We sell home fitness and rehabilitation aids, mostly to older customers who exercise sitting down. We want a folding pedal exerciser: feet on the floor from a chair, or hands on a table.

1. Volume is 100,000 a year. Factory cost, packed, is at most 9 euros.
2. Open, it takes no more than 550 x 410 mm of floor. Folded, the frame is at most 360 mm long. Folding needs no tools, and it stays folded while it is carried.
3. Mass is at most 3 kg.
4. The pedals run on a circle 170 to 230 mm across, forwards and backwards. At the top of the turn the tread is at most 360 mm above the floor, so that knees clear a desk. With a foot in it, the pedal stays at least 60 mm above the floor.
5. It carries 250 N on each pedal at once without lasting bend. It doesn't tip when a foot pushes forward at up to 25 degrees from the vertical.
6. Opened, it locks by itself and holds against a 100 N pull at the outer end of whatever folds. Release takes at most 35 N with a finger.
7. Resistance is set by hand, from nearly free to at least 3 N m at the crank, with at most 2 N m of twist. A full twist of 5 N m does no damage.
8. Sessions last 30 minutes at 60 turns a minute, at any setting.
9. Each pedal holds a shoe, with two sizes of fit. The larger leaves at least 60 mm of room over the middle of the tread.
10. A display shows turns and time, chosen with one button. A small battery must be out of a child's reach without a tool, and a 90 N pull must not expose it.
11. It lives indoors, in dry heated rooms and humid ones, and gets no oil or service. It must not slide on or mark a hard floor.

**Design reasoning**

**What the feet do to it**

Two feet pushing straight down put 500 N on the crank, so each end of the frame carries 250 N. The pedals stand opposite each other, so their torques meet in the crank's middle. The forward push decides the length of the base, and the storage limit works against that length.

**Long when used, short when stored**

A rigid frame at the 360 mm limit needs no hinges. But with the pedal at its worst position it tips once the push leans about 19 degrees from the vertical. A base 488 mm long holds to about 31 degrees, so the legs must fold.

They could hinge at the crank. The hinge would then carry 250 N x 230 mm = 57 N m, in the space that the brake needs. I put the hinges halfway down, 122 mm either side of the middle, where the moment is 250 N x 107.5 mm = 27 N m. The frame is a welded arch of two arms sloping 40.5 degrees from a hub sleeve, with a T-shaped leg on each. The floor bars and feet are 370 mm across, which keeps the pedals inside the feet.

Arms and legs are 38.1 x 19.05 mm box tube, 1.6 mm thick, in S235. At the arm's root 250 N x 213 mm = 53 N m gives about 50 MPa, against a yield of 235. Two tie plates under the sleeve keep the arch from spreading.

**Braking without a flywheel**

A flywheel would smooth the stroke, but not within 3 kg. A 2 kg disc of 100 mm radius stores 0.2 J at 60 rpm, while half a turn at 3 N m takes 9.4 J. The brake therefore works on the crank directly.

A band on a 60 mm drum needs only 100 N of friction for 3 N m and would wear slowly. It also adds a drum, a band and separate bearings. At 9 euros I let the bearing be the brake: two dry nylon half shells, 46.5 mm long, clamp the crank inside the sleeve. With friction of 0.25, 950 N x 0.25 x 12.7 mm gives 3 N m.

An M8 stud supplies the force through a bowed leaf spring, 12 x 1.9 mm. Pressing its 0.65 mm bow flat takes about 1,050 N, so half a turn of the knob covers the range up to 3.3 N m. Without the spring, a few hundredths of wear would change the setting completely; with it, 0.05 mm costs 80 N. The twist is about 0.2 x 1,050 N x 8 mm = 1.7 N m. A 2.5 mm gap between the shells lets them follow wear.

**One rod for the crank**

A crank of several pieces could run in ready-made bushes, but needs joints that carry 25 N m. One bent rod has none. Its price is that a long bush can't pass the bends, which is why the shells are split.

The rod is S355, 12.7 mm thick. At the shells' ends it bends with 250 N x 94.7 mm = 23.7 N m and twists with 25 N m, together 160 MPa. A 10 mm rod would reach about 330 MPa, close to yield. The throw is 100 mm. With the axis 206 mm up, the tread peaks at 319 mm. The strap's tail hangs lowest at the shorter setting and stays 70 mm above the floor with the pedal level, or 65 mm with it tilted.

Die-cast collars, held by set screws, run against the shells' ends. Damp and heat lengthen the nylon by about 1.6%, or 0.75 mm, so the collars leave 0.9 mm of end play.

**A lock that pedalling doesn't load**

Pedalling presses each leg's top up against the web of a steel hinge bracket, so the lock only has to prevent folding. A 6 mm sprung pin snaps through leg and web. A glass-filled nylon knuckle, screwed into the leg, guides it and turns on the pivot. A pull of 100 N at 135 mm puts about 740 N on the pin, or 26 MPa in shear. A ring draws it out against 11 N of spring force, plus friction.

The leg then swings 145 degrees under the body. The second one rests on the first at 134. A disc spring on the pivot drags with about 0.8 N m, against roughly 0.5 N m of leg weight.

**Pedals, straps and counter**

Each polypropylene pedal turns on the rod between an acetal stop seated on the bend and a washer screwed to the tip. The strap buttons onto four studs and has two sets of holes, 16 mm apart.

A magnet in one collar closes a reed sensor once a turn. The sensor plugs into a socket on the board's back, beside the chip that counts and drives the LCD. A CR2032 cell runs the LCD. Two square catches hold the counter in the housing, and a screwdriver through a 2.5 mm hole frees it.

**Making 100,000**

- Tubes are sawn, coped and drilled in jigs, then MIG-welded and powder-coated. This asks for stock sections and close copes.
- Brackets come from a progressive die, and the flat plates are blanked. Bracket, tie plate and pressure plate share one 2.28 mm sheet of S355.
- The crank is CNC-bent with one radius of 19 mm, tapped at the tips and chromed.
- Plastic pieces are moulded, with draft, even walls and cored bosses. The knob is moulded over its stud.
- Screws, nuts, disc springs, sensor, socket, chip, magnet, LCD, switch, cell and clip are catalogue parts, except the pivot screws, whose 44 mm plain shank is made to order.

**Assembly runs from the crank outwards**

1. Weld and coat the frame. Build the legs with pins and springs.
2. Thread the crank through the empty sleeve. Slide in the bearing shell, then the friction shell with plate and leaf.
3. Set the collars and glue in the magnet.
4. Fit hinge covers, legs, disc springs and pivot screws.
5. Thread both housing halves over the crank and screw them on. Plug in the sensor and snap in the counter.
6. Fit stops, pedals, washers, screws and caps, then the knob.

**Check against the brief**

1. Cost: not costed. The one-piece crank serves it, but the drum brake that item 8 asks for adds to it. The 9 euros aren't shown until the whole, packed and with that brake, is priced; this must precede release.
2. Size: met, 488 x 370 mm open against 550 x 410, and about 320 mm long folded against 360. Legs staying folded: to be tested.
3. Mass: met as drawn. The pieces add up to about 2.5 kg, which leaves 0.5 kg for the drum brake.
4. Pedal circle and heights: met, 200 mm across (170 to 230 asked), the tread at 319 mm (at most 360) and the strap's tail at 65 mm when tilted (at least 60).
5. Tipping: met, about 31 degrees against 25. Strength: to be tested. Arms and crank have margin, but where the leg bears on the bracket's edge I estimate 220 to 300 MPa, around the 235 MPa at which S235 yields. That could bed in there, so the shared sheet is S355, whose 355 MPa clears the estimate at a slightly higher price. The leg's wall takes the same pressure and is still S235, so it may yet bed in, and its tube must become S355 too. A sample must still be proof-loaded.
6. Lock: to be tested, both for snapping in by itself and at 100 N. The pin sees only 26 MPa, but up to 740 N also passes into the nylon knuckle and its one screw. Release: to be tested; I estimate 25 N when the ring is pulled straight down.
7. Resistance and twist: 3.3 N m and 1.7 N m with assumed friction, but only for the nylon brake. On the drum brake of item 8 both are to be tested, as is the 5 N m twist. Nearly free: only with light feet. Even with the leaf slack, 500 N on the pedals leaves 500 N x 0.25 x 6.35 mm = 0.8 N m of drag in the nylon, which the drum's bearings must cut.
8. Sessions: missed near the top setting. At 3 N m, 19 W heats the journal to an estimated 120 C in about 15 minutes, the nylon's limit. Around 2 N m it should settle near 100 C. The rod beside the housing gets too hot to touch, which a warning label doesn't cure. A band on a vented metal drum must take over the braking, sized for 19 W over 30 minutes with every part in reach safe to touch; it adds bearings, cost and mass. The model that follows still has the nylon brake, S235 legs and blackened springs and set screws, and all of these hold up its release.
9. Shoe room: met, 68.5 mm from the tread's dished middle to the strap's crown at the longer of two lengths, against 60.
10. Counting: to be tested; the board's tracks and the chip's program have still to be worked out, and the model has neither. The cell lies in the housing, behind a counter that only a screwdriver frees. The 90 N pull: to be tested; I estimate that the catches hold 110 N.
11. Damp: to be tested. The shells have 0.9 mm of play for 0.75 mm of growth, and the lock springs, which might rust in bare steel, are wound from stainless wire. The leaf, disc springs and set screws are only blackened, which rusts in humid rooms without oil; they need a zinc-flake coat. Grip, marking and life without service: to be tested.

The cheap brake has one more weakness. Clamping alone loads the nylon to 1.6 MPa x 0.04 m/s = 0.064 MPa m/s, but a foot on one pedal tilts the rod and may bring the shells' ends to 0.3, about three times what dry nylon likes. They will wear there, and the bends leave too little straight rod to cure this by setting the drum's separate bearings further apart. Those must be split, to go round the bent rod, and lined with PTFE on bronze, which takes well over 0.3 dry.

design.py (build123d, millimetres) builds the pieces and their assembly, and ends with product, the parts list, where each made piece names the folder of its shop programs. Its other words: bodies: what moves as one, the first standing still; joins: how the copies of a body hold; joints: a tree, each at 0 in the pose drawn; after: joints that move first; holds_by: the pair that keeps a setting, or hand, or load; lifted: off the floor for this move; flexible: thin and springy; stops: copies that meet at the end of a range; springs: their two ends; cables: drawn only; order: each copy with the way it comes from, and how far; show: about six seconds of the product at work; comes_out: pulls right out; slack: loose by nature, but captive; along: threaded on before the wire is fixed; in_place: wound, tied or threaded where it sits; carries: the load of its use; yearly: how many are made in a year; spec: the ratings, loads, sizes and flows of such a product; aside: pushed off its place meanwhile; tolerances: datums, sizes and fits that matter, by piece. Part 1 of 2:

FILE: design.py
"""Folding pedal exerciser: a welded steel arch, a bent crank in a friction clamp, two folding legs and a turn counter."""
from functools import cache
from math import asin, atan2, cos, degrees, hypot, radians, sin, tan

from build123d import *


# Frame. Arm and leg lie on one line, RISE above the hub's centre.
HUB_Z, SLOPE, RISE, WIDTH = 206.5, 40.5, 3.5, 370
TUBE_W, TUBE_H, TUBE_WALL, TUBE_R = 38.1, 19.05, 1.6, 2.4
SLEEVE_D, SLEEVE_WALL, SLEEVE_L, SLEEVE_BAND = 38.1, 3, 44, 0.15  # drawn tube, EN 10305-2, ordered by its bore
NOTCH_W, NOTCH_L, NOTCH_R, PEG_HOLE, PEG_H = 7, 4, 2.5, 7, 2.5
NUT_HOLE, NUT_SEAT_D, NUT_SEAT = 10.5, 17, SLEEVE_D / 2 - 1  # for a DIN 929 M8 weld nut
TIE_L, TIE_H, TIE_R, TIE_Z = 84, 13, 2, -27
BAR_D, BAR_WALL, VENT_D, VENT_AT = 25.4, 1.2, 4.8, 14.5
FOOT_D, FOOT_L, FOOT_END, SOLE_L, BAR_Z = 29, 45, 3, 34, 15
RUNNER_W, RUNNER_H, RUNNER_PITCH = 5, 1.5, 8.5
BAR_L = WIDTH - 2 * FOOT_END

# Hinge. x runs down the leg from the pivot, z up from the tube's middle.
PIVOT_AT, PIVOT_Z, PIVOT_HOLE, SPACER_T = 164, -7.5, 5.3, 3
ARM_END, PIN_X, PLUG_SCREW_X, PLUG_HOLE, PLUG_END = -11, 17.5, 33, 4, 54
LEG_START, LEG_BEVEL = 12, 35  # at the pivot's height; the tube's top runs on over the pivot
BAR_X = (HUB_Z + RISE * cos(radians(SLOPE)) - BAR_Z) / sin(radians(SLOPE)) - PIVOT_AT
SHEET, BRACKET_IN, LOCK_HOLE = 2.28, 39.1, 6.6
CHEEK = [(-38, -3, 3), (1, -16, 7), (25, 4, 3)]  # x, z, corner radius
BRACKET_HALF, BRACKET_TOP = BRACKET_IN / 2 + SHEET, TUBE_H / 2 + SHEET
COVER = [(-7, 15.5, 3.5), (-9.5, -16.5, 8.5), (8, -16, 18), (26, 0, 35), (30.5, 15.5, 4)]  # x, z, corner radius
COVER_HALF, COVER_CEILING = 24.2, 13
EYE_R, PLUG_PLAY, PLUG_WALL, NOSE_WALL, HEEL_W, HEEL_H = 6, 0.2, 2.4, 4, 5, 4.7
DISC_D, DISC_BORE, DISC_T, DISC_FREE, DISC_GAP = 12, 5.2, 0.6, 0.95, 0.85  # the cheeks' coat takes 0.14 of the gap; 480 N on the eye, 0.8 N m of drag
WINDOW_X, WINDOW_D, TAIL_X, TAIL_D = -21.5, 14, 16, 10.5
PLUG_H = TUBE_H / 2 - TUBE_WALL - PLUG_PLAY
PIN_D, PIN_TOP, PIN_LEAD, PIN_END, PIN_CLEAR, PIN_PULL = 6, 13.5, 0.6, -15.5, 4.2, 5.9  # its full diameter passes the bracket's web
PIN_COLLAR_D, PIN_COLLAR_H, PIN_EYE_D, PIN_EYE_Z = 10, 1.5, 3.8, -12.5
SPRING_D, SPRING_WIRE, SPRING_COILS, SPRING_FREE = 8.6, 0.7, 3, 15.5  # stainless wire: 11 N as the pin comes clear
SPRING_SEAT, SPRING_TOP = PLUG_WALL - PLUG_H, TUBE_H / 2 - TUBE_WALL - PIN_COLLAR_H
RING_R, RING_WIRE, RING_ARC, RING_PITCH, PIN_TURNS = 12.8, 1.6, 700, 1.65, (0, -30)
HEEL = (-ARM_END, TUBE_H / 2 + PIVOT_Z)  # the arm's lower corner, which the knuckle's heel meets
FOLD = round(180 - degrees(atan2(HEEL[1], HEEL[0]) + asin(HEEL_H / hypot(*HEEL))), 1)

# Crank and friction clamp
ROD_D, THROW, CRANK_Y, BEND_R, CRANK_TILT = 12.7, 100, 53, 19, 5
SHELL_L, SHELL_GAP, SHELL_PLAY, SHELL_RIB, PAD_Z = 46.5, 2.5, 0.35, 3, 9.5
SHELL_END_PLAY = 0.9  # between the collars: room for the nylon to swell and to grow hot
SHELL_R, LINER_R = SLEEVE_D / 2 - SLEEVE_WALL - SHELL_PLAY, ROD_D / 2 + SHELL_RIB
PLATE_W, PLATE_L, PLATE_R = 12, 36, 2
LEAF_L, LEAF_T, LEAF_BOW = 35.5, 1.9, 0.65  # 1050 N press it flat
HUB_COLLAR_D, HUB_COLLAR_H, HUB_COLLAR_BORE, BOSS_END, END_PLAY = 24, 6, 13.5, 14.5, 0.4
SET_SCREW_D, SET_SCREW_L, MAGNET_D, MAGNET_L, MAGNET_R, MAGNET_Z = 3, 8, 4, 5, 13.8, 2.9
STOP_D, STOP_BORE, STOP_L, STOP_FLARE = 18.8, 12.9, 6, 6
TIP_SCREW_D, TIP_SCREW_L, TIP_TAP, TIP_DRILL, TIP_WASHER_T = 6, 12, 13, 17, 1.6  # M6
STUD_ANGLE, STUD_L, KNOB_AT = 60.5, 45, 43.5  # M8 x 1.25, leaning from the vertical
KNOB_R, KNOB_SKIRT, KNOB_CROWN, KNOB_H, KNOB_WALL = 25, 7, 85, 23.3, 2.4
STUD_HEAD = PAD_Z + SHEET + LEAF_T + STUD_L

# Pedals and straps
PEDAL_L, PEDAL_H, PEDAL_DIP, RIBS, RIB_PITCH, RIB_T = 95, 26, 2, 9, 5.5, 2
RECESS_D, RECESS_L, BEARING_L, PEDAL_BORE = 20.5, 8, 12, 13
BUTTON_X, BUTTON_D, BUTTON_HEAD = 18, 4.5, 7.5  # the studs that the strap buttons on
STRAP_T, STRAP_TOP, STRAP_TAIL, STRAP_STEP, STRAP_SLOT, BEAD, RIM_W, RIM_H = 2, 81.5, 20, 16, 21.5, 0.8, 1.3, 0.4
STRAP_EDGE = [(25.5, -STRAP_TAIL, 7), (22.5, 24, 60), (18.8, 44, 60), (18.3, STRAP_TOP + 5, 0)]  # half width, z, corner radius
CAP_D, CAP_H, CAP_SKIN, PEDAL_TILTS = 26, 3, 1.8, (5.5, -1.5)
PEDAL_SEAT = PEDAL_L / 2 - RECESS_L + END_PLAY
PEDAL_Y = CRANK_Y + BEND_R + STOP_L + PEDAL_SEAT
CAP_TOP = PEDAL_L / 2 + STRAP_T + 0.6 + CAP_H
CRANK_TIP = PEDAL_Y + PEDAL_SEAT

# Housing. u runs down its slope, v square to it, both from the hub's centre.
ROOF, APEX_R, DEPTH, END_U, ARCH_R, HALF, WALL, DRAFT = 44, 30, 33, 153, 116, 24.5, 2.2, 2
DOME_R, DOME_H, DOME_HOLE = 24.5, 9, 23
ARM_SCREW_AT, MID_SCREW_Z, PILOT, SCREW_SEAT = 105, -41, 2.7, TUBE_W / 2 + WALL
SENSOR_D, SENSOR_L, SENSOR_R, SENSOR_ANGLE, SENSOR_Y = 3.2, 14, 23.5, 20, 23

# Counter. x runs down the slope from its middle, z up from its face.
COUNTER_U, COUNTER_V, CASE_L, CASE_RIM, CASE_SKIN, CASE_WALL = 45, 33, 52.5, 3.8, 1.8, 1.5
BOX_L, BOX_W, CATCH_X, CATCH_W, BARB_Z, BARB, BARB_PLAY, RELEASE_D = 48, 44.4, 1, 7, -15, 0.9, 0.2, 2.5
LCD_X, LCD_L, LCD_W, LCD_T, STRIP_W, STRIP_L, STRIP_SQUEEZE = -7, 28, 29, 2.2, 2, 32, 0.9
KEY_X, KEY_L, KEY_W, KEY_PROUD, KEY_PLAY, KEY_TRAVEL, SWITCH_H = 16.5, 9, 13, 1.5, 0.5, 0.25, 1.5
BOARD_L, BOARD_W, BOARD_T, BOARD_Z, BOARD_HOLE = 44, 40, 1.6, -8, 2.4
BOARD_SCREWS = [(x, y) for x in (-16.5, 10.5) for y in (-17.2, 17.2)]  # beside the contact strips' ends
STRIP_X = [LCD_X + way * (LCD_L - STRIP_W) / 2 for way in (-1, 1)]
CELL_X, CELL_D, CELL_H = 10.5, 20, 3.2  # CR2032
SOCKET_X, SOCKET_Y, SOCKET_PITCH, SOCKET_PAD = -16.5, 7, 2, 2.85  # JST PH, for the sensor's plug
CHIP_X = -7  # on the board's back, between socket and cell

UP = (Align.CENTER, Align.CENTER, Align.MIN)
DOWN = (Align.CENTER, Align.CENTER, Align.MAX)
ALONG_Y = (90, 0, 0)

HUB = Pos(0, 0, HUB_Z)
ON_ARM = Rot(0, SLOPE, 0) * Pos(0, 0, RISE)
ON_ROOF = Rot(0, ROOF, 0)
ON_COUNTER = ON_ROOF * Pos(COUNTER_U, 0, COUNTER_V)
ON_STUD = Rot(0, -STUD_ANGLE, 0)
ON_SENSOR = Rot(0, -SENSOR_ANGLE, 0) * Pos(SENSOR_R, SENSOR_Y, 0) * Rot(ALONG_Y)
ARM_SCREWS = [(Rot(0, 0, turn) * ON_ARM * Pos(ARM_SCREW_AT, 0, 0)).position for turn in (0, 180)]
HOUSING_SCREWS = [(p.X, p.Z) for p in ARM_SCREWS] + [(0, MID_SCREW_Z)]


def outline(corners):
    """A face through corners (x, y, radius)."""
    with BuildSketch() as sketch:
        Polygon(*[c[:2] for c in corners], align=None)
        for x, y, radius in corners:
            if radius:
                fillet(sketch.vertices().sort_by_distance((x, y, 0))[0], radius)
    face = sketch.face()
    return face if face.normal_at().Z > 0 else -face


def drafted(builder, amount, angle, mode=Mode.ADD):
    """Extrudes the builder's last sketch with its walls leaning in by angle (out, if it is negative)."""
    start = builder.pending_face_planes[0]
    pull = Plane(start.origin, z_dir=start.z_dir * amount)
    prisms = extrude(amount=amount, mode=Mode.PRIVATE).solids()
    return add([prism.draft(prism.faces() - prism.faces().filter_by(pull), pull, angle) for prism in prisms], mode=mode)


def both_sides(corners):
    return corners + [(-x, y, r) for x, y, r in reversed(corners) if x]


def box_tube(start, end):
    with BuildPart() as tube:
        with BuildSketch(Plane.YZ.offset(start)):
            RectangleRounded(TUBE_W, TUBE_H, TUBE_R)
            offset(amount=-TUBE_WALL, mode=Mode.SUBTRACT)
        extrude(amount=end - start)
    return tube.part


def make_sleeve():
    with BuildPart() as sleeve:
        Cylinder(SLEEVE_D / 2, SLEEVE_L, rotation=ALONG_Y)
        Cylinder(SLEEVE_D / 2 - SLEEVE_WALL, SLEEVE_L, rotation=ALONG_Y, mode=Mode.SUBTRACT)
        Cylinder(NUT_HOLE / 2, SLEEVE_D, align=UP, mode=Mode.SUBTRACT)
        with Locations((0, 0, NUT_SEAT)):
            Cylinder(NUT_SEAT_D / 2, SLEEVE_D, align=UP, mode=Mode.SUBTRACT)
        Cylinder(PEG_HOLE / 2, SLEEVE_D, align=DOWN, mode=Mode.SUBTRACT)  # for the bearing shell's peg; it lies inside the right arm
        with BuildSketch(), Locations((0, SLEEVE_L / 2)):  # for the friction shell's lug
            RectangleRounded(NOTCH_W, 2 * NOTCH_L, NOTCH_R)
        extrude(amount=SLEEVE_D, mode=Mode.SUBTRACT)
    return sleeve.part


def make_arm():
    with BuildPart() as arm:
        add(box_tube(0, PIVOT_AT + ARM_END))
        with Locations((0, 0, -RISE)):
            Cylinder(SLEEVE_D / 2, TUBE_W, rotation=ALONG_Y, mode=Mode.SUBTRACT)
        with Locations((ARM_SCREW_AT, 0, 0)):
            Cylinder(PILOT / 2, TUBE_W, rotation=ALONG_Y, mode=Mode.SUBTRACT)
        with Locations((PIVOT_AT + WINDOW_X, 0, 0)):  # takes the folded leg's pin and ring
            Cylinder(WINDOW_D / 2, TUBE_H, align=DOWN, mode=Mode.SUBTRACT)
    return arm.part


def make_tie_plate():  # joins the arms under the sleeve, so that the arch can't spread
    with BuildPart() as tie:
        with BuildSketch():
            RectangleRounded(TIE_H, TIE_L, TIE_R)
        extrude(amount=SHEET)
    return tie.part


def make_bracket():
    with BuildPart() as bracket:
        with BuildSketch(Plane.YZ):
            add(outline(both_sides([(BRACKET_HALF, BRACKET_TOP, 2 * SHEET), (BRACKET_HALF, -TUBE_H, 0)])))
            offset(amount=-SHEET, mode=Mode.SUBTRACT)
        extrude(amount=PLUG_END, both=True)
        with BuildSketch(Plane.XZ):
            add(outline([(CHEEK[0][0], TUBE_H, 0), *CHEEK, (CHEEK[-1][0], TUBE_H, 0)]))
            with Locations((0, PIVOT_Z)):
                Circle(PIVOT_HOLE / 2, mode=Mode.SUBTRACT)
        extrude(amount=TUBE_W, both=True, mode=Mode.INTERSECT)
        with Locations((PIN_X, 0, 0)):
            Hole(LOCK_HOLE / 2)
    return bracket.part


def make_leg():
    with BuildPart() as leg:
        add(box_tube(0, BAR_X))
        split(bisect_by=Plane((LEG_START, 0, PIVOT_Z), z_dir=(1, 0, tan(radians(LEG_BEVEL)))))
        for x, d in ((BAR_X, BAR_D), (BAR_X - VENT_AT, VENT_D)):  # cope and vent
            with Locations((x, 0, 0)):
                Cylinder(d / 2, TUBE_W, rotation=ALONG_Y, mode=Mode.SUBTRACT)
        with Locations((PIN_X, 0, 0)):  # backs the lock pin under the bracket
            Cylinder(LOCK_HOLE / 2, TUBE_H, align=UP, mode=Mode.SUBTRACT)
        for x, d in ((TAIL_X, TAIL_D), (PLUG_SCREW_X, PLUG_HOLE)):  # the first is open to the end, for the pin's tail
            with Locations((x, 0, 0)):
                Cylinder(d / 2, TUBE_H, align=DOWN, mode=Mode.SUBTRACT)
    return leg.part


def make_floor_bar():
    with BuildPart() as bar:
        with BuildSketch(Plane.XZ):
            Circle(BAR_D / 2)
            Circle(BAR_D / 2 - BAR_WALL, mode=Mode.SUBTRACT)
        extrude(amount=BAR_L / 2, both=True)
    return bar.part


def make_foot():
    """Closed end at y = 0; the bore is 0.8 under the bar."""
    with BuildPart() as foot:
        with BuildSketch(Plane.XZ):
            add(outline(both_sides([(FOOT_D / 2, FOOT_D / 2, FOOT_D / 2 - 0.1), (FOOT_D / 2, RUNNER_H - BAR_Z, 2.5)])))
        extrude(amount=-SOLE_L)
        fillet(foot.faces().sort_by(Axis.Y)[0].edges(), 1.5)
        with Locations((0, FOOT_END, 0)):
            Cylinder(FOOT_D / 2 - 0.1, FOOT_L - FOOT_END, rotation=(-90, 0, 0), align=UP)
        with BuildSketch(Plane.XZ), Locations((0, -BAR_Z)), GridLocations(RUNNER_PITCH, 0, 3, 1):  # runners under the sole
            RectangleRounded(RUNNER_W, 2 * RUNNER_H, 0.5, align=(Align.CENTER, Align.MIN))
        extrude(amount=-SOLE_L)
        with Locations((0, FOOT_END, 0)):
            Cylinder(BAR_D / 2 - 0.4, FOOT_L, rotation=(-90, 0, 0), align=UP, mode=Mode.SUBTRACT)
    return foot.part


@cache
def cover_body():
    with BuildPart() as body:
        with BuildSketch(Plane.XZ):
            add(outline(COVER))
        drafted(body, COVER_HALF, 1)
        fillet(body.faces().sort_by(Axis.Y)[0].edges(), 1.8)
        mirror(about=Plane.XZ)
    return body.part


def cover_room():
    """What the cover leaves free for bracket, leg and lock pin."""
    with BuildPart() as room:
        with BuildSketch(Plane.XZ):
            Polygon((-12, -50), (30, -50), (30, TUBE_H / 2 + 0.5), (25.5, TUBE_H / 2 + 0.5), (25.4, COVER_CEILING), (-12, COVER_CEILING), align=None)
        extrude(amount=COVER_HALF, both=True)
        with BuildSketch(Plane.XY.offset(COVER_CEILING)):
            Rectangle(2 * PLUG_END, 2 * BRACKET_HALF + 0.3)
        drafted(room, -70, -0.6, Mode.INTERSECT)
        with Locations((PIN_X, 0, 0)):
            Cylinder(4.5, COVER[0][1] + 1, align=UP)
    return room.part


def make_hinge_cover():
    with BuildPart() as cover:
        add(cover_body())
        add(cover_room(), mode=Mode.SUBTRACT)
        with Locations([(9, y, BRACKET_TOP) for y in (-12, 12)]):  # ribs that lie on the bracket
            Box(26, 1.2, COVER_CEILING - BRACKET_TOP, align=UP)
        with Locations((0, 0, PIVOT_Z)):  # the screw's head and the nut's washer stand in these holes
            Cylinder(5.15, 2 * COVER_HALF, rotation=ALONG_Y, mode=Mode.SUBTRACT)
    return cover.part


def make_knuckle():
    half, bore = TUBE_W / 2 - TUBE_WALL - PLUG_PLAY - 0.1, PIN_COLLAR_D / 2 + 0.15
    plan = outline([(0.5, -half, 0), (PLUG_END, -half, 3), (PLUG_END, half, 3), (0.5, half, 0)])
    with BuildPart() as knuckle:
        for height, angle in ((PLUG_H, 0.6), (-PLUG_H, 40)):
            with BuildSketch(Plane.XY.offset(PIVOT_Z)):
                add(plan)
            drafted(knuckle, height - PIVOT_Z, angle)
        chamfer(knuckle.faces().sort_by(Axis.Z)[-1].edges(), 0.5)
        with BuildSketch(Plane.XY.offset(PLUG_H)):  # cored from above, round two bosses, a spine, and the nose that bears up against the tube
            with Locations((0.5 + NOSE_WALL, 0)):
                RectangleRounded(PLUG_END - PLUG_WALL - NOSE_WALL - 0.5, 2 * (half - PLUG_WALL), 2, align=(Align.MIN, Align.CENTER))
            Rectangle(2 * PLUG_END, PLUG_WALL, mode=Mode.SUBTRACT)
            for x, r in ((PIN_X, bore + 2), (PLUG_SCREW_X, 3.6)):
                with Locations((x, 0)):
                    Circle(r, mode=Mode.SUBTRACT)
        drafted(knuckle, SPRING_SEAT - PLUG_H, 0.6, Mode.SUBTRACT)
        with BuildSketch(Plane.XY.offset(PIVOT_Z)), GridLocations(0, TUBE_W - HEEL_W - 0.9, 1, 2):  # heels: the folding stop, under the arm's side walls
            Rectangle(LEG_START, HEEL_W, align=(Align.MIN, Align.CENTER))
        drafted(knuckle, -HEEL_H, 0.6)
        with Locations((0, -DISC_GAP / 2, PIVOT_Z)):  # the eye rubs on one cheek; the disc spring lies at its other end
            Cylinder(EYE_R, BRACKET_IN - DISC_GAP, rotation=ALONG_Y)
            Cylinder(PIVOT_HOLE / 2, BRACKET_IN, rotation=ALONG_Y, mode=Mode.SUBTRACT)
        with Locations((PIN_X, 0, SPRING_SEAT)):
            Cone(SPRING_D / 2 + 0.15, SPRING_D / 2 + 0.35, PLUG_H - SPRING_SEAT, align=UP, mode=Mode.SUBTRACT)
            Hole(PIN_D / 2 + 0.15)
        with Locations((PIN_X, 0, SPRING_TOP - PIN_PULL)):  # the pin's collar stops on this step
            Cone(bore, bore + 0.15, PLUG_H, align=UP, mode=Mode.SUBTRACT)
        with Locations((PLUG_SCREW_X, 0, 0)):
            Cone(PILOT / 2 - 0.05, PILOT / 2 + 0.15, 2 * PLUG_H, mode=Mode.SUBTRACT)
    return knuckle.part


def pin_profile():
    r, collar = PIN_D / 2, SPRING_TOP + PIN_COLLAR_H
    return [(0, PIN_END), (r - 0.4, PIN_END), (r, PIN_END + 0.4), (r, SPRING_TOP), (PIN_COLLAR_D / 2, SPRING_TOP), (PIN_COLLAR_D / 2, collar),
            (r, collar), (r, PIN_TOP - PIN_LEAD), (r - PIN_LEAD, PIN_TOP), (0, PIN_TOP)]


def make_lock_pin():
    with BuildPart() as pin:
        with BuildSketch(Plane.XZ):
            Polygon(*pin_profile(), align=None)
        revolve(axis=Axis.Z)
        with Locations((0, 0, PIN_EYE_Z)):
            Cylinder(PIN_EYE_D / 2, PIN_D, rotation=ALONG_Y, mode=Mode.SUBTRACT)
    return pin.part


def make_lock_spring():
    with BuildPart() as spring:
        Cylinder(SPRING_D / 2, SPRING_TOP - SPRING_SEAT, align=UP)
        Hole(SPRING_D / 2 - SPRING_WIRE)
    return spring.part


def make_pull_ring():
    """A split ring of two turns."""
    with BuildPart() as ring:
        with BuildLine():
            coil = Helix(RING_PITCH, RING_PITCH * RING_ARC / 360, RING_R)
        with BuildSketch(Plane(coil @ 0, z_dir=coil % 0)):
            Circle(RING_WIRE / 2)
        sweep(is_frenet=True)
    return ring.part


def make_crank():
    with BuildPart() as crank:
        with BuildLine():
            FilletPolyline((-THROW, -CRANK_TIP), (-THROW, -CRANK_Y), (0, -CRANK_Y), (0, CRANK_Y), (THROW, CRANK_Y), (THROW, CRANK_TIP), radius=BEND_R)
        with BuildSketch(Plane.XZ.offset(CRANK_TIP)), Locations((-THROW, 0)):
            Circle(ROD_D / 2)
        sweep()
        chamfer([face.edge() for face in crank.faces().filter_by(GeomType.PLANE)], 0.5)
        with Locations([Location((way * THROW, way * CRANK_TIP, 0), (-way * 90, 0, 0)) for way in (-1, 1)]):  # for the pedal screws
            Cylinder(TIP_SCREW_D / 2, TIP_TAP, align=DOWN, mode=Mode.SUBTRACT)
            Cylinder(TIP_SCREW_D / 2 - 0.5, TIP_DRILL, align=DOWN, mode=Mode.SUBTRACT)
    return crank.part


def make_pedal_stop():
    """Its flared mouth seats on the inside of the crank's bend, which begins at z = 0."""
    inside = BEND_R - ROD_D / 2
    with BuildPart() as stop:
        with BuildSketch(Plane.XZ):
            with BuildLine():
                flare = CenterArc((STOP_BORE / 2 + inside, 0), inside, 180, degrees(asin(STOP_FLARE / inside)))
                Polyline(flare @ 1, (STOP_D / 2 + 0.2, -STOP_FLARE), (STOP_D / 2, STOP_L), (STOP_BORE / 2 + 0.06, STOP_L), flare @ 0)
            make_face()
        revolve(axis=Axis.Z)
    return stop.part


def shell_groove():
    """It bears at its crown and is relieved at its lips."""
    return Pos(0, 0, -0.1) * Cylinder(ROD_D / 2 + 0.1, SHELL_L, rotation=ALONG_Y, mode=Mode.PRIVATE)

@cache
def shell_body():
    with BuildPart() as shell:
        Cylinder(SHELL_R, SHELL_L, rotation=ALONG_Y)
        with BuildSketch(Plane.XY.offset(SHELL_GAP / 2)):  # flats at the lips keep the gate's mark off the sleeve
            Rectangle(2 * SHELL_R - 1.6, SHELL_L)
        drafted(shell, SHELL_R, 0.6, Mode.INTERSECT)
        with BuildSketch(Plane.XY.offset(SHELL_GAP / 2 + SHELL_RIB)):  # cored between five ribs
            with GridLocations(0, (SHELL_L - SHELL_RIB) / 4 - 0.05, 1, 4):
                Rectangle(SLEEVE_D, (SHELL_L - SHELL_RIB) / 4 - SHELL_RIB - 0.25)
        drafted(shell, SHELL_R, -0.6, Mode.SUBTRACT)
        with BuildSketch(Plane.XZ):
            Circle(LINER_R)
            split(bisect_by=Plane.XZ.offset(-SHELL_GAP / 2), keep=Keep.BOTTOM)
        extrude(amount=SHELL_L / 2 - 1, both=True)
    return shell.part

def make_friction_shell():  # under the stud
    with BuildPart() as shell:
        add(shell_body())
        with BuildSketch(Plane.XY.offset(SHELL_GAP)):  # pocket for the pressure plate and its spring
            Rectangle(PLATE_W + 4.4, SHELL_L - 2)
        drafted(shell, PAD_Z + SHEET + 1.4 - SHELL_GAP, 1)
        with BuildSketch(Plane.XY.offset(PAD_Z)):
            RectangleRounded(PLATE_W + 0.4, SHELL_L - 2 * SHELL_RIB - 0.6, 1)
        drafted(shell, SHELL_R, -1, Mode.SUBTRACT)
        with BuildSketch(Plane.XY.offset(PAD_Z)):  # lug
            add(outline(both_sides([(NOTCH_W / 2 - 0.2, SLEEVE_L / 2, 0), (NOTCH_W / 2 - 0.2, SLEEVE_L / 2 - NOTCH_L + 0.5, NOTCH_R)])))
        drafted(shell, SLEEVE_D / 2 - PAD_Z, 0.6)
        with BuildSketch(Plane.XY.offset(PAD_Z)), Locations((0, -PLATE_L / 2 - 0.3)):  # the plate lies between the lug and this rib
            Rectangle(2, SHELL_RIB, align=(Align.CENTER, Align.MAX))
        drafted(shell, SHEET + LEAF_T, 0.6)
        add(shell_groove(), mode=Mode.SUBTRACT)
    return shell.part


def make_bearing_shell():  # rests in the sleeve; its peg takes the torque and the side thrust
    with BuildPart() as shell:
        add(shell_body())
        with BuildSketch(Plane.XY.offset(ROD_D / 2)):
            Circle(PEG_HOLE / 2 - 0.05)
        drafted(shell, SHELL_R + PEG_H - ROD_D / 2, 0.6)
        with BuildSketch(Plane.XY.offset(LINER_R)):
            Circle(1.2)
        drafted(shell, SHELL_R, -1, Mode.SUBTRACT)
        add(shell_groove(), mode=Mode.SUBTRACT)
    return shell.part


def make_pressure_plate():
    with BuildPart() as plate:
        with BuildSketch():
            RectangleRounded(PLATE_W, PLATE_L, PLATE_R)
        extrude(amount=SHEET)
    return plate.part


def make_pressure_spring():  # a bowed leaf, as the stud has pressed it flat
    with BuildPart() as leaf:
        with BuildSketch():
            RectangleRounded(PLATE_W, LEAF_L, PLATE_R)
        extrude(amount=LEAF_T)
    return leaf.part


def collar_casting():
    """A ring with a boss and a finger, its thrust face on top. The finger stands back from that face; the magnet lies in its trough with one pole outward."""
    trough = MAGNET_D / 2 + 0.05
    with BuildPart() as casting:
        with BuildSketch():
            RectangleRounded(MAGNET_R + MAGNET_L, MAGNET_D + 4, 1, align=(Align.MIN, Align.CENTER))
        drafted(casting, MAGNET_Z + 1.2, 2)
        with BuildSketch():
            Circle(HUB_COLLAR_D / 2)
            RectangleRounded(8, BOSS_END, 1.5, align=(Align.CENTER, Align.MAX))
        drafted(casting, HUB_COLLAR_H, 2)
        Cone(HUB_COLLAR_BORE / 2 - 0.8, HUB_COLLAR_BORE / 2 - 0.4, HUB_COLLAR_H, align=UP, mode=Mode.SUBTRACT)
        with BuildSketch(Plane.YZ.offset(MAGNET_R - 0.2)), Locations((0, MAGNET_Z)):
            Circle(trough)
            Polygon((-trough, 0), (trough, 0), (trough + 0.3, MAGNET_Z), (-trough - 0.3, MAGNET_Z), align=None)
        extrude(amount=MAGNET_L + 0.4, mode=Mode.SUBTRACT)
    return casting.part


def make_hub_collar():  # its bore passes the crank's bends with 0.5 to spare
    with BuildPart() as collar:
        add(collar_casting())
        with Locations((0, 0, HUB_COLLAR_H)):
            CounterSinkHole(HUB_COLLAR_BORE / 2, HUB_COLLAR_BORE / 2 + 0.5, counter_sink_angle=90)
        with Locations((0, 0, HUB_COLLAR_H / 2)):
            Cylinder(SET_SCREW_D / 2, HUB_COLLAR_D, rotation=ALONG_Y, align=UP, mode=Mode.SUBTRACT)
    return collar.part


@cache
def knob_body(inset=0):
    with BuildPart() as body:
        with BuildSketch(Plane.XY.offset(KNOB_SKIRT)) as lobes:
            Circle(KNOB_R - inset)
            with PolarLocations(KNOB_R + 19, 3, start_angle=90):
                Circle(28 + inset, mode=Mode.SUBTRACT)
            fillet(lobes.vertices(), 7 - inset)
        drafted(body, KNOB_H, 1.5)
        with Locations((0, 0, KNOB_H - KNOB_CROWN)):
            Sphere(KNOB_CROWN - inset, rotation=ALONG_Y, mode=Mode.INTERSECT)
        if not inset:
            fillet(body.faces().filter_by(GeomType.SPHERE)[0].edges(), 2.5)
    return body.part


def make_knob():
    with BuildPart() as knob:
        add(knob_body())
        add(knob_body(KNOB_WALL), mode=Mode.SUBTRACT)
        with BuildSketch(Plane.XZ):  # hub, cored by a ring groove under the stud's head
            Polygon((0, 0), (6.5, 0), (6.7, 12), (8.6, 12), (8.8, 2), (10.5, 2), (10.8, KNOB_H - 2), (0, KNOB_H - 2), align=None)
        revolve(axis=Axis.Z)
        with BuildSketch(Plane.XY.offset(KNOB_H)), PolarLocations(17, 3, start_angle=30):  # ribs into the lobes
            Rectangle(15, 1.7)
        drafted(knob, KNOB_SKIRT + 2 - KNOB_H, 0.6)
        add(knob_body() + make_disc(KNOB_R, KNOB_SKIRT), mode=Mode.INTERSECT)
        with Locations((0, 0, STUD_HEAD - KNOB_AT)):
            add(make_knob_stud(), mode=Mode.SUBTRACT)
    return knob.part


def make_pedal():
    half, end, core = ((RIBS - 1) * RIB_PITCH + RIB_T) / 2 + 0.5, PEDAL_L / 2, PEDAL_BORE / 2 + 2.5
    free = PEDAL_L - 2 * (RECESS_L + BEARING_L)
    with BuildPart() as pedal:
        with BuildSketch():
            RectangleRounded(2 * half, PEDAL_L, 2)
        drafted(pedal, PEDAL_H / 2, 1)
        with BuildSketch(Plane.YZ):  # hollow tread
            with BuildLine():
                tread = ThreePointArc((3 - end, PEDAL_H / 2), (0, PEDAL_H / 2 - PEDAL_DIP), (end - 3, PEDAL_H / 2))
                Line(tread @ 0, tread @ 1)
            make_face()
        extrude(amount=half, both=True, mode=Mode.SUBTRACT)
        with BuildSketch(Plane.XY.offset(1)), GridLocations(RIB_PITCH, 0, RIBS - 1, 1):
            Rectangle(RIB_PITCH - RIB_T - 0.3, PEDAL_L - 6)
        drafted(pedal, PEDAL_H / 2, -0.7, Mode.SUBTRACT)
        mirror(about=Plane.XY)
        with BuildSketch():  # hub round the rod, wider at the recesses
            Polygon((0, 0), (core, 0), (core, end - RECESS_L - 2.5), (RECESS_D / 2 + 1.8, end - RECESS_L - 2), (RECESS_D / 2 + 1.8, end - 1), (0, end - 1), align=None)
            mirror(about=Plane.XZ)
        revolve(axis=Axis.Y)
        for way in (1, -1):
            with Locations(Location((0, way * end, 0), (-way * 90, 0, 0))):
                with Locations((0, 0, -RECESS_L)):
                    Cone(RECESS_D / 2 - 0.1, RECESS_D / 2, RECESS_L, align=UP, mode=Mode.SUBTRACT)
                with GridLocations(2 * BUTTON_X, 0, 2, 1):
                    add(strap_button())
        Cylinder(PEDAL_BORE / 2, PEDAL_L, rotation=ALONG_Y, mode=Mode.SUBTRACT)
        with BuildSketch(Plane.XZ):  # open below between the two bearings
            Circle(PEDAL_BORE / 2 + 0.5)
            Polygon((PEDAL_BORE / 2 + 0.5, 0), (PEDAL_BORE / 2 + 0.55, -1), (core + 0.5, -1), (core + 0.7, -PEDAL_H), (0, -PEDAL_H), (0, 0), align=None)
            mirror(about=Plane.YZ)
        channel = extrude(amount=free / 2 + 1, both=True, mode=Mode.PRIVATE)
        with BuildSketch(Plane.XY.offset(core)):
            Rectangle(2 * half, free)
        add(channel & drafted(pedal, -PEDAL_H, -1, Mode.PRIVATE), mode=Mode.SUBTRACT)
    return pedal.part


def strap_button():
    neck = STRAP_T + 0.2
    with BuildPart() as stud:
        with BuildSketch(Plane.XZ):
            add(outline([(0, -1, 0), (BUTTON_D / 2, -1, 0), (BUTTON_D / 2, neck, 0), (BUTTON_HEAD / 2, neck, 0), (BUTTON_HEAD / 2, neck + 2.8, 2.4), (0, neck + 2.8, 0)]))
        revolve(axis=Axis.Z)
    return stud.part


def strap_arch(thick):
    """The room under the strap, grown by thick."""
    with BuildPart() as arch:
        with BuildSketch(Plane.YZ), Locations((0, STRAP_TOP - STRAP_T + thick)):
            SlotOverall(3 * PEDAL_L, PEDAL_L + 2 * thick, rotation=90, align=(Align.MAX, Align.CENTER))
        extrude(amount=2 * CAP_D, both=True)
    return arch.part


def make_strap():  # moulded in its bow instead of flat
    edge = outline(both_sides(STRAP_EDGE))
    with BuildPart() as strap:
        add(strap_arch(STRAP_T + BEAD))
        with BuildSketch(Plane.XZ):
            add(edge)
        extrude(amount=PEDAL_L, both=True, mode=Mode.INTERSECT)
        with BuildSketch(Plane.XZ):  # a bead stays along the edge
            add(edge)
            offset(amount=-1.8)
        add(extrude(amount=PEDAL_L, both=True, mode=Mode.PRIVATE) - strap_arch(STRAP_T), mode=Mode.SUBTRACT)
        add(strap_arch(0), mode=Mode.SUBTRACT)
        with BuildSketch(Plane.XZ.offset(PEDAL_L / 2)):  # rims round the slot and the spare holes
            with Locations((0, STRAP_STEP / 2 + 1)):
                RectangleRounded(STRAP_SLOT + 2 * RIM_W, STRAP_SLOT + STRAP_STEP + 2 + 2 * RIM_W, 8 + RIM_W)
            with Locations([(x, STRAP_STEP) for x in (-BUTTON_X, BUTTON_X)]):
                Circle(BUTTON_D / 2 + RIM_W)
        extrude(amount=STRAP_T + RIM_H)
        with BuildSketch(Plane.XZ):  # outer end: a slot for the cap, and holes for two lengths
            with Locations((0, STRAP_STEP / 2 + 1)):
                RectangleRounded(STRAP_SLOT, STRAP_SLOT + STRAP_STEP + 2, 8)
            with Locations([(x, z) for x in (-BUTTON_X, BUTTON_X) for z in (0, STRAP_STEP)]):
                Circle(BUTTON_D / 2)
        extrude(amount=PEDAL_L, mode=Mode.SUBTRACT)
        with BuildSketch(Plane.XZ):  # inner end
            Circle(STRAP_SLOT / 2 + 1)
            with GridLocations(2 * BUTTON_X, 0, 2, 1):
                Circle(BUTTON_D / 2)
        extrude(amount=-PEDAL_L, mode=Mode.SUBTRACT)
    return strap.part


def make_end_cap():
    """Its face at z = 0. The soft plug is 0.5 over the pedal's recess and hides the screw."""
    reach, plug = CAP_TOP - PEDAL_SEAT - TIP_WASHER_T - 0.8, RECESS_D / 2 + 0.25
    with BuildPart() as cap:
        with BuildSketch(Plane.XZ):
            add(outline([(0, 0, 0), (CAP_D / 2, 0, 1.5), (CAP_D / 2, -CAP_H, 0), (plug, -CAP_H, 0), (plug - 0.08, 0.8 - reach, 0),
                         (plug - 0.7, -reach, 0), (plug - 2, -reach, 0), (plug - 2.2, -CAP_SKIN, 0), (0, -CAP_SKIN, 0)]))
        revolve(axis=Axis.Z)
    return cap.part


def roof_point(u, v):
    return tuple(Vector(u, v).rotate(Axis.Z, -ROOF))[:2]


def housing_outline(inset):
    top, bottom, end = APEX_R - inset, APEX_R - DEPTH + inset, END_U - inset
    return outline(both_sides([(0, top / cos(radians(ROOF)), top), (*roof_point(end, top), 4 - inset), (*roof_point(end, bottom), 13 - inset), (0, bottom / cos(radians(ROOF)), ARCH_R + inset)]))


@cache
def housing_body(inset=0):
    """The front half as a solid, or the room inside it."""
    with BuildPart() as body:
        with BuildSketch(Plane.XZ):
            add(housing_outline(inset))
        drafted(body, HALF - inset, DRAFT)
        fillet(body.faces().sort_by(Axis.Y)[0].edges(), 2.8 - inset)
        with BuildSketch(Plane.XZ.offset(HALF - inset)):
            Circle(DOME_R - inset)
        drafted(body, DOME_H, 5)
        fillet(body.faces().sort_by(Axis.Y)[0].edges(), 6 - inset)
    return body.part


@cache
def housing_half(rear):
    """Either half, drawn on the front side. The rear one has the lip, the pilot hole and the sensor's socket."""
    inner, seats = HALF - WALL, HOUSING_SCREWS
    with BuildPart() as half:
        add(housing_body())
        add(housing_body(WALL), mode=Mode.SUBTRACT)
        with BuildSketch(Plane.XZ):  # lap joint
            add(housing_outline(1.2 if rear else 1.05))
            if rear:
                add(housing_outline(WALL), mode=Mode.SUBTRACT)
        extrude(amount=-1.5 if rear else 1.8, mode=Mode.ADD if rear else Mode.SUBTRACT)
        with BuildSketch(Plane.XZ.offset(inner)), Locations(seats):
            Circle(6.4)
        drafted(half, TUBE_W / 2 - inner, 3)
        with BuildSketch(Plane.XZ.offset(inner)), Locations(seats[-1]):  # the middle screw's post and its tie
            Circle(4)
            Rectangle(1.6, 7, align=(Align.CENTER, Align.MAX))
        drafted(half, -inner + 2, 0.6)
        with BuildSketch(Plane.XZ.offset(2)), Locations(seats[-1]):
            Circle(3.6)
        extrude(amount=-2)
        with Locations([Location((x, -HALF, z), ALONG_Y) for x, z in seats]):
            Cone(3.9, 4.1, HALF - SCREW_SEAT, align=DOWN, mode=Mode.SUBTRACT)
            Cone(2, 2.25, HALF - 12 * rear, align=DOWN, mode=Mode.SUBTRACT)
            Cone(PILOT / 2 - 0.05, PILOT / 2 + 0.2, HALF, align=DOWN, mode=Mode.SUBTRACT)
        Cylinder(DOME_HOLE / 2, 2 * (HALF + DOME_H), rotation=ALONG_Y, mode=Mode.SUBTRACT)
        with Locations(ON_STUD):
            Cylinder(5, 2 * APEX_R, align=UP, mode=Mode.SUBTRACT)
        for depth, corners in ((inner + 2, [(139, -6), (160, -6), (160, 25.5), (139, 25.5)]), (21, [(112, -6), (145, -6), (145, 4), (112, 4)])):
            with BuildSketch(Plane.XZ.offset(-2)):  # open for the arm, and below for the folded leg's ring
                Polygon(*[roof_point(*c) for c in corners], align=None)
                mirror(about=Plane.YZ)
            drafted(half, depth, 1, Mode.SUBTRACT)
        with BuildSketch(Plane.XZ.offset(-2)), Locations(Rot(0, 0, -ROOF) * Pos(COUNTER_U, COUNTER_V)):  # opening for the counter, whose rim lies on the roof
            Rectangle(BOX_L + 0.9, 2 * CASE_RIM + 6)
        drafted(half, inner + 2, 0.7, Mode.SUBTRACT)
        with Locations(ON_COUNTER * Pos(CATCH_X, 0, BARB_Z + BARB_PLAY)):  # its catch hooks under this groove's edge
            Box(CATCH_W + 1, BOX_W + 2 * BARB + 0.4, 3.5, align=DOWN, mode=Mode.SUBTRACT)
        if rear:
            with Locations(ON_COUNTER * Pos(CATCH_X, 0, BARB_Z - RELEASE_D / 2)):  # a small screwdriver presses the catch in through this hole
                Cylinder(RELEASE_D / 2, HALF, rotation=ALONG_Y, align=UP, mode=Mode.SUBTRACT)
            socket = Rot(0, -SENSOR_ANGLE, 0) * Pos(SENSOR_R, -SENSOR_Y, 0) * Rot(-90, 0, 0)
            add(housing_body(WALL / 2) & socket * Solid.make_cone(2.85, 2.6, DOME_H + 7, Plane.XY.offset(-DOME_H)))
            with Locations(socket):
                Cone(SENSOR_D / 2 + 0.02, SENSOR_D / 2 + 0.1, 7, align=UP, mode=Mode.SUBTRACT)
    return half.part


def make_front_housing():
    return housing_half(False)


def make_rear_housing():
    return housing_half(True).mirror(Plane.XZ)


def under_rim():
    """The housing's roof, which falls away from the seam by its draft."""
    ridge = APEX_R - COUNTER_V
    with BuildPart() as roof:
        with BuildSketch(Plane.YZ):
            add(outline(both_sides([(0, ridge, 0), (CASE_L, ridge - CASE_L * tan(radians(DRAFT)), 0)])))
        extrude(amount=CASE_L, both=True)
    return roof.part


def make_counter_case():
    wall, tip = BOX_W / 2, BARB_Z - 2.2
    with BuildPart() as case:
        with BuildSketch(Plane.XY.offset(-CASE_RIM)):
            RectangleRounded(CASE_L, 2 * HALF, 2)
            with Locations((LCD_X + 3, 0)):  # finger grips
                RectangleRounded(24, 2 * HALF + 3, 4)
        drafted(case, CASE_RIM, 2)
        chamfer(case.faces().sort_by(Axis.Z)[-1].edges(), 0.5)
        add(under_rim(), mode=Mode.SUBTRACT)
        with BuildSketch(Plane.XY.offset(-CASE_SKIN)):
            RectangleRounded(BOX_L, BOX_W, 2)
        drafted(case, BOARD_Z - BOARD_T + CASE_SKIN, 0.6)
        with BuildSketch(Plane.XY.offset(-CASE_SKIN)):
            RectangleRounded(BOX_L - 2 * CASE_WALL - 0.3, BOX_W - 2 * CASE_WALL - 0.3, 0.5)
        drafted(case, BOARD_Z, -1, Mode.SUBTRACT)
        with BuildSketch(Plane.XY.offset(-CASE_SKIN)):  # posts for the board, and a fence round the LCD with slots for the strips' ends
            with Locations([(x, y * 1.05) for x, y in BOARD_SCREWS]):
                SlotOverall(6.2, 4.6, rotation=90)
            with Locations((LCD_X - 0.2, 0)):
                Rectangle(LCD_L + 3.2, LCD_W + 2.8)
            with Locations([(x, 0) for x in STRIP_X]):
                Rectangle(STRIP_W + 3.6, STRIP_L + 2.8)
        drafted(case, BOARD_Z + CASE_SKIN, 0.6)
        with BuildSketch(Plane.XY.offset(-CASE_SKIN)):
            with Locations((LCD_X, 0)):
                Rectangle(LCD_L + 0.3, LCD_W + 0.3)
            with Locations([(x, 0) for x in STRIP_X]):
                Rectangle(STRIP_W + 0.3, STRIP_L + 0.3)
        drafted(case, BOARD_Z + CASE_SKIN, -0.6, Mode.SUBTRACT)
        with Locations([(x, y, -CASE_SKIN) for x, y in BOARD_SCREWS]):
            Cone(0.9, 0.8, -BOARD_Z, align=DOWN, mode=Mode.SUBTRACT)
        with Locations([(CATCH_X, side * wall, -CASE_RIM) for side in (-1, 1)]):  # two square catches: the coin cell can't be reached without a tool
            Box(CATCH_W + 2.4, 4 * CASE_WALL, -BOARD_Z, align=DOWN, mode=Mode.SUBTRACT)
        with BuildSketch(Plane.YZ.offset(CATCH_X)):
            Polygon((wall - 1.4, -CASE_RIM), (wall - 1, tip), (wall, tip), (wall + BARB, BARB_Z - 0.4), (wall + BARB, BARB_Z), (wall, BARB_Z), (wall, -CASE_RIM), align=None)
            mirror(about=Plane.YZ)
        extrude(amount=CATCH_W / 2, both=True)
        with BuildSketch():
            with Locations((LCD_X, 0)):
                RectangleRounded(LCD_L - 6, LCD_W - 2.5, 1)
            with Locations((KEY_X, 0)):
                RectangleRounded(KEY_L + 0.5, KEY_W + 0.5, 1.25)
        extrude(amount=-CASE_SKIN, mode=Mode.SUBTRACT)
    return case.part


def make_button():
    """It stands on the key switch, with play over its flange so that the case never holds it down."""
    flange = -CASE_SKIN - KEY_PLAY
    with BuildPart() as button:
        with BuildSketch(Plane.XY.offset(flange)):
            RectangleRounded(KEY_L, KEY_W, 1)
        drafted(button, KEY_PROUD - flange, 1)
        fillet(button.faces().sort_by(Axis.Z)[-1].edges(), 0.6)
        with BuildSketch(Plane.XY.offset(flange)):
            RectangleRounded(KEY_L + 1.8, KEY_W + 2, 1)
        drafted(button, -1, 2)
        with BuildSketch(Plane.XY.offset(KEY_PROUD - 1.4)):
            RectangleRounded(KEY_L - 2.6, KEY_W - 2.6, 0.5)
        drafted(button, -3.5, -1, Mode.SUBTRACT)
        with BuildSketch(Plane.XY.offset(KEY_PROUD - 1.4)):  # stem onto the key switch
            Circle(1.2)
        drafted(button, BOARD_Z + SWITCH_H - KEY_PROUD + 1.4, 1)
    return button.part


def make_board():
    with BuildPart() as board:
        Box(BOARD_L, BOARD_W, BOARD_T, align=UP)
        with Locations(BOARD_SCREWS):
            Hole(BOARD_HOLE / 2)
    return board.part


# Bought parts
def make_pan_screw(d, length, head_d, head_h, point):
    with BuildPart() as screw:
        with BuildSketch(Plane.XZ):
            tip = 0.1 * d if point > 1 else d / 2 - point
            add(outline([(0, -length, 0), (tip, -length, 0), (d / 2, point - length, 0), (d / 2, 0, 0), (head_d / 2, 0, 0), (head_d / 2, head_h, 0.55 * head_h), (0, head_h, 0)]))
        revolve(axis=Axis.Z)
        with BuildSketch(Plane.XY.offset(head_h)):
            Rectangle(0.55 * head_d, 0.13 * head_d)
            Rectangle(0.13 * head_d, 0.55 * head_d)
        extrude(amount=-0.6 * head_h, mode=Mode.SUBTRACT)
    return screw.part


def make_washer(bore, d, thick):
    with BuildPart() as washer:
        Cylinder(d / 2, thick, align=UP)
        Hole(bore / 2)
    return washer.part


def make_lock_nut():  # ISO 7040 M5
    with BuildPart() as nut:
        with BuildSketch():
            RegularPolygon(4, 6, major_radius=False)
        extrude(amount=4.7)
        Cylinder(3.75, 6.2, align=UP)
        fillet(nut.edges().sort_by(Axis.Z)[-1], 0.8)
        Hole(2.5)
    return nut.part


def make_weld_nut():  # DIN 929 M8
    with BuildPart() as nut:
        with BuildSketch():
            RegularPolygon(7, 6, major_radius=False, rotation=30)
        extrude(amount=6.5)
        Cylinder(NUT_HOLE / 2 - 0.05, 0.9, align=DOWN)
        Hole(4)
    return nut.part


def make_knob_stud():  # ISO 4017 M8
    with BuildPart() as stud:
        with BuildSketch():
            RegularPolygon(6.5, 6, major_radius=False)
        extrude(amount=5.3)
        Cylinder(4, STUD_L, align=DOWN)
        chamfer(stud.edges().sort_by(Axis.Z)[0], 0.75)
    return stud.part


def make_disc_spring():  # at its free height
    cone = DISC_FREE - DISC_T
    with BuildPart() as disc:
        with BuildSketch(Plane.XZ):
            Polygon((DISC_D / 2, 0), (DISC_D / 2, DISC_T), (DISC_BORE / 2, DISC_FREE), (DISC_BORE / 2, cone), align=None)
        revolve(axis=Axis.Z)
    return disc.part


def make_set_screw():  # ISO 4029 M3
    with BuildPart() as screw:
        Cylinder(SET_SCREW_D / 2, SET_SCREW_L, align=DOWN)
        chamfer(screw.edges().sort_by(Axis.Z)[0], 0.35)
        with BuildSketch():
            RegularPolygon(0.75, 6, major_radius=False)
        extrude(amount=-1.5, mode=Mode.SUBTRACT)
    return screw.part


def make_disc(d, height):
    with BuildPart() as disc:
        Cylinder(d / 2, height, align=UP)
    return disc.part


def make_lcd():
    """Its face at z = 0. The front glass overhangs at both ends and carries the contacts."""
    with BuildPart() as lcd:
        Box(LCD_L, LCD_W, LCD_T / 2, align=DOWN)
        Box(LCD_L - 2 * STRIP_W - 0.3, LCD_W, LCD_T, align=DOWN)
    return lcd.part


def make_contact_strip():  # 33 N squeeze it by 15% between LCD and board
    with BuildPart() as strip:
        Box(STRIP_W, STRIP_L, STRIP_SQUEEZE - BOARD_Z - CASE_SKIN - LCD_T / 2, align=UP)
    return strip.part

def make_key_switch():
    with BuildPart() as switch:
        Box(5.2, 5.2, SWITCH_H - 0.4, align=UP)
        with GridLocations(5.6, 3.7, 2, 2):
            Box(1, 0.5, 0.2, align=UP)
        with Locations((0, 0, 0.5 - KEY_TRAVEL)):
            Cylinder(1.05, SWITCH_H, align=UP, mode=Mode.SUBTRACT)
    return switch.part


def make_cell_clip():  # for a CR2032, without its spring fingers
    with BuildPart() as clip:
        Box(14, CELL_D + 1, CELL_H + 0.3, align=UP)
        Box(5, CELL_D + 3.2, 0.3, align=UP)
        Box(14, CELL_D + 0.4, CELL_H, align=UP, mode=Mode.SUBTRACT)
        with Locations((-7.15, 0, 0)), GridLocations(0, CELL_D - 2.5, 1, 2):  # stops; the mouth faces the board's edge
            Box(0.3, 3, CELL_H + 0.3, align=UP)
    return clip.part


def make_sensor_socket():  # JST PH, side entry; open inside, where the wires run to their pads
    with BuildPart() as socket:
        with Locations((-0.6, 0, 0)):
            Box(7.6, 7.9, 5.5, align=UP)
            Box(8, 4.8, 4, align=UP, mode=Mode.SUBTRACT)
    return socket.part


def make_chip():  # LQFP-48, its rows of leads as plain strips
    with BuildPart() as chip:
        Box(7, 7, 1.6, align=UP)
        Box(9, 5.7, 0.2, align=UP)
        Box(5.7, 9, 0.2, align=UP)
    return chip.part


# Places
FRONT, BACK = Rot(ALONG_Y), Rot(-90, 0, 0)  # z toward -y, and toward +y
STUD = HUB * ON_STUD

CLAMP = STUD * Pos(0, 0, -SHELL_PLAY)  # the stud has pushed shells and rod against the sleeve's far wall
CRANK = Pos(CLAMP.position) * Rot(0, CRANK_TILT, 0)
ARMS = [HUB * Rot(0, 0, turn) * ON_ARM for turn in (0, 180)]  # right, left
HINGES = [arm * Pos(PIVOT_AT, 0, 0) for arm in ARMS]
PIVOTS = [hinge * Pos(0, 0, PIVOT_Z) for hinge in HINGES]
BARS = [Pos((hinge * Pos(BAR_X, 0, 0)).position) for hinge in HINGES]
PINS = [hinge * Pos(PIN_X, 0, 0) * Rot(0, 0, turn) for hinge, turn in zip(HINGES, PIN_TURNS)]
EYES = [pin * Pos(0, 0, PIN_EYE_Z) * Rot(0, -degrees(atan2(tan(radians(SLOPE)) * cos(radians(turn)), 1)), 0) for pin, turn in zip(PINS, PIN_TURNS)]
COLLARS = [CRANK * side * Pos(0, (ROD_D - HUB_COLLAR_BORE) / 2, -(SHELL_L + SHELL_END_PLAY) / 2 - HUB_COLLAR_H) for side in (BACK, FRONT)]  # drawn aside by their screws
SET_SCREWS = [collar * Pos(0, HUB_COLLAR_BORE / 2 - ROD_D - SET_SCREW_L, HUB_COLLAR_H / 2) * FRONT for collar in COLLARS]
SPINDLES = [CRANK * Pos(way * THROW, way * PEDAL_Y, 0) * side for way, side in ((-1, FRONT), (1, BACK))]  # z outward
PEDALS = [Pos(spindle.position) * Rot(0, tilt, 0) * Rot(0, 0, turn) for spindle, tilt, turn in zip(SPINDLES, PEDAL_TILTS, (0, 180))]
TIPS = [spindle * Pos(0, 0, PEDAL_SEAT) for spindle in SPINDLES]
COUNTER = HUB * ON_COUNTER
BOARD_BACK = COUNTER * Pos(0, 0, BOARD_Z - BOARD_T)
SENSOR = HUB * ON_SENSOR
FLIP = Rot(180, 0, 0)

if __name__ == "__main__":
    arm, bracket, cover, leg, bar, foot, knuckle = make_arm(), make_bracket(), make_hinge_cover(), make_leg(), make_floor_bar(), make_foot(), make_knuckle()
    pin, spring, ring, disc, collar = make_lock_pin(), make_lock_spring(), make_pull_ring(), make_disc_spring(), make_hub_collar()
    pedal, strap, cap, lock_nut, pedal_screw = make_pedal(), make_strap(), make_end_cap(), make_lock_nut(), make_pan_screw(TIP_SCREW_D, TIP_SCREW_L, 12, 4.6, 0.6)
    pivot_screw, short_screw, board_screw = make_pan_screw(5, 55, 9.5, 3.7, 0.6), make_pan_screw(3.5, 13, 6.6, 2.9, 2.8), make_pan_screw(2.2, 6.5, 4.2, 1.83, 1.76)
    pivot_washer, pedal_washer = make_washer(PIVOT_HOLE, 10, SPACER_T), make_washer(6.4, 18, TIP_WASHER_T)
    tie, set_screw, stop, strip = make_tie_plate(), make_set_screw(), make_pedal_stop(), make_contact_strip()
    assembly = Compound(children=[
        STUD * make_sleeve(),  # Hub sleeve-1
        STUD * Pos(0, 0, NUT_SEAT) * make_weld_nut(),  # Weld nut-1
        *[place * arm for place in ARMS],  # Arm
        *[HUB * Pos(0, 0, TIE_Z) * side * Pos(0, 0, TUBE_W / 2) * Rot(0, 0, 90) * tie for side in (FRONT, BACK)],  # Tie plate
        *[place * bracket for place in HINGES],  # Hinge bracket
        *[place * cover for place in HINGES],  # Hinge cover
        *[place * Pos(0, -BRACKET_HALF, 0) * FRONT * pivot_screw for place in PIVOTS],  # Pivot screw
        *[place * Pos(0, BRACKET_HALF, 0) * BACK * pivot_washer for place in PIVOTS],  # Pivot washer
        *[place * Pos(0, BRACKET_HALF + SPACER_T, 0) * BACK * lock_nut for place in PIVOTS],  # Pivot nut
        *[place * Pos(0, BRACKET_IN / 2 - DISC_GAP, 0) * BACK * disc for place in PIVOTS],  # Disc spring
        *[place * leg for place in HINGES],  # Leg
        *[place * bar for place in BARS],  # Floor bar
        *[place * Rot(0, 0, turn) * Pos(0, -WIDTH / 2, 0) * foot for place in BARS for turn in (0, 180)],  # Foot
        *[place * knuckle for place in HINGES],  # Knuckle
        *[place * Pos(PLUG_SCREW_X, 0, -TUBE_H / 2) * FLIP * short_screw for place in HINGES],  # Knuckle screw
        *[place * pin for place in PINS],  # Lock pin
        *[place * Pos(0, 0, SPRING_SEAT) * spring for place in PINS],  # Lock spring
        *[place * Pos(0, 0, -RING_R - 0.15) * Rot(0, 90, 0) * Pos(0, 0, -RING_PITCH) * ring for place in EYES],  # Pull ring
        CRANK * make_crank(),  # Crank-1
        CLAMP * FLIP * make_bearing_shell(),  # Bearing shell-1
        CLAMP * make_friction_shell(),  # Friction shell-1
        CLAMP * Pos(0, 0, PAD_Z) * make_pressure_plate(),  # Pressure plate-1
        CLAMP * Pos(0, 0, PAD_Z + SHEET) * make_pressure_spring(),  # Pressure spring-1
        CLAMP * Pos(0, 0, STUD_HEAD) * make_knob_stud(),  # Knob stud-1
        CLAMP * Pos(0, 0, KNOB_AT) * make_knob(),  # Knob-1
        *[place * collar for place in COLLARS],  # Hub collar
        *[place * set_screw for place in SET_SCREWS],  # Set screw
        COLLARS[1] * Pos(MAGNET_R, 0, MAGNET_Z) * Rot(0, 90, 0) * make_disc(MAGNET_D, MAGNET_L),  # Magnet-1
        *[place * Pos(0, 0, -PEDAL_SEAT - STOP_L) * stop for place in SPINDLES],  # Pedal stop
        *[place * pedal_washer for place in TIPS],  # Pedal washer
        *[place * Pos(0, 0, TIP_WASHER_T) * pedal_screw for place in TIPS],  # Pedal screw
        *[place * pedal for place in PEDALS],  # Pedal
        *[place * strap for place in PEDALS],  # Strap
        *[place * Pos(0, 0, CAP_TOP) * cap for place in SPINDLES],  # End cap
        HUB * make_front_housing(),  # Front housing-1
        HUB * make_rear_housing(),  # Rear housing-1
        *[HUB * Pos(at) * side * Pos(0, 0, SCREW_SEAT) * short_screw for side in (FRONT, BACK) for at in ARM_SCREWS],  # Housing screw
        HUB * Pos(0, -SCREW_SEAT, MID_SCREW_Z) * FRONT * make_pan_screw(3.5, 32, 6.6, 2.9, 2.8),  # Middle screw-1
        SENSOR * make_disc(SENSOR_D, SENSOR_L),  # Reed sensor-1
        COUNTER * make_counter_case(),  # Counter case-1
        COUNTER * Pos(KEY_X, 0, 0) * make_button(),  # Button-1
        COUNTER * Pos(LCD_X, 0, -CASE_SKIN) * make_lcd(),  # LCD-1
        *[COUNTER * Pos(x, 0, BOARD_Z - STRIP_SQUEEZE / 2) * strip for x in STRIP_X],  # Contact strip
        BOARD_BACK * make_board(),  # Board-1
        *[BOARD_BACK * Pos(x, y, 0) * FLIP * board_screw for x, y in BOARD_SCREWS],  # Board screw
        COUNTER * Pos(KEY_X, 0, BOARD_Z) * make_key_switch(),  # Key switch-1
        COUNTER * Pos(KEY_X, 0, BOARD_Z + 0.5) * make_disc(2, SWITCH_H - 0.5),  # Key plunger-1
        BOARD_BACK * Pos(CELL_X, 0, 0) * FLIP * make_cell_clip(),  # Cell clip-1
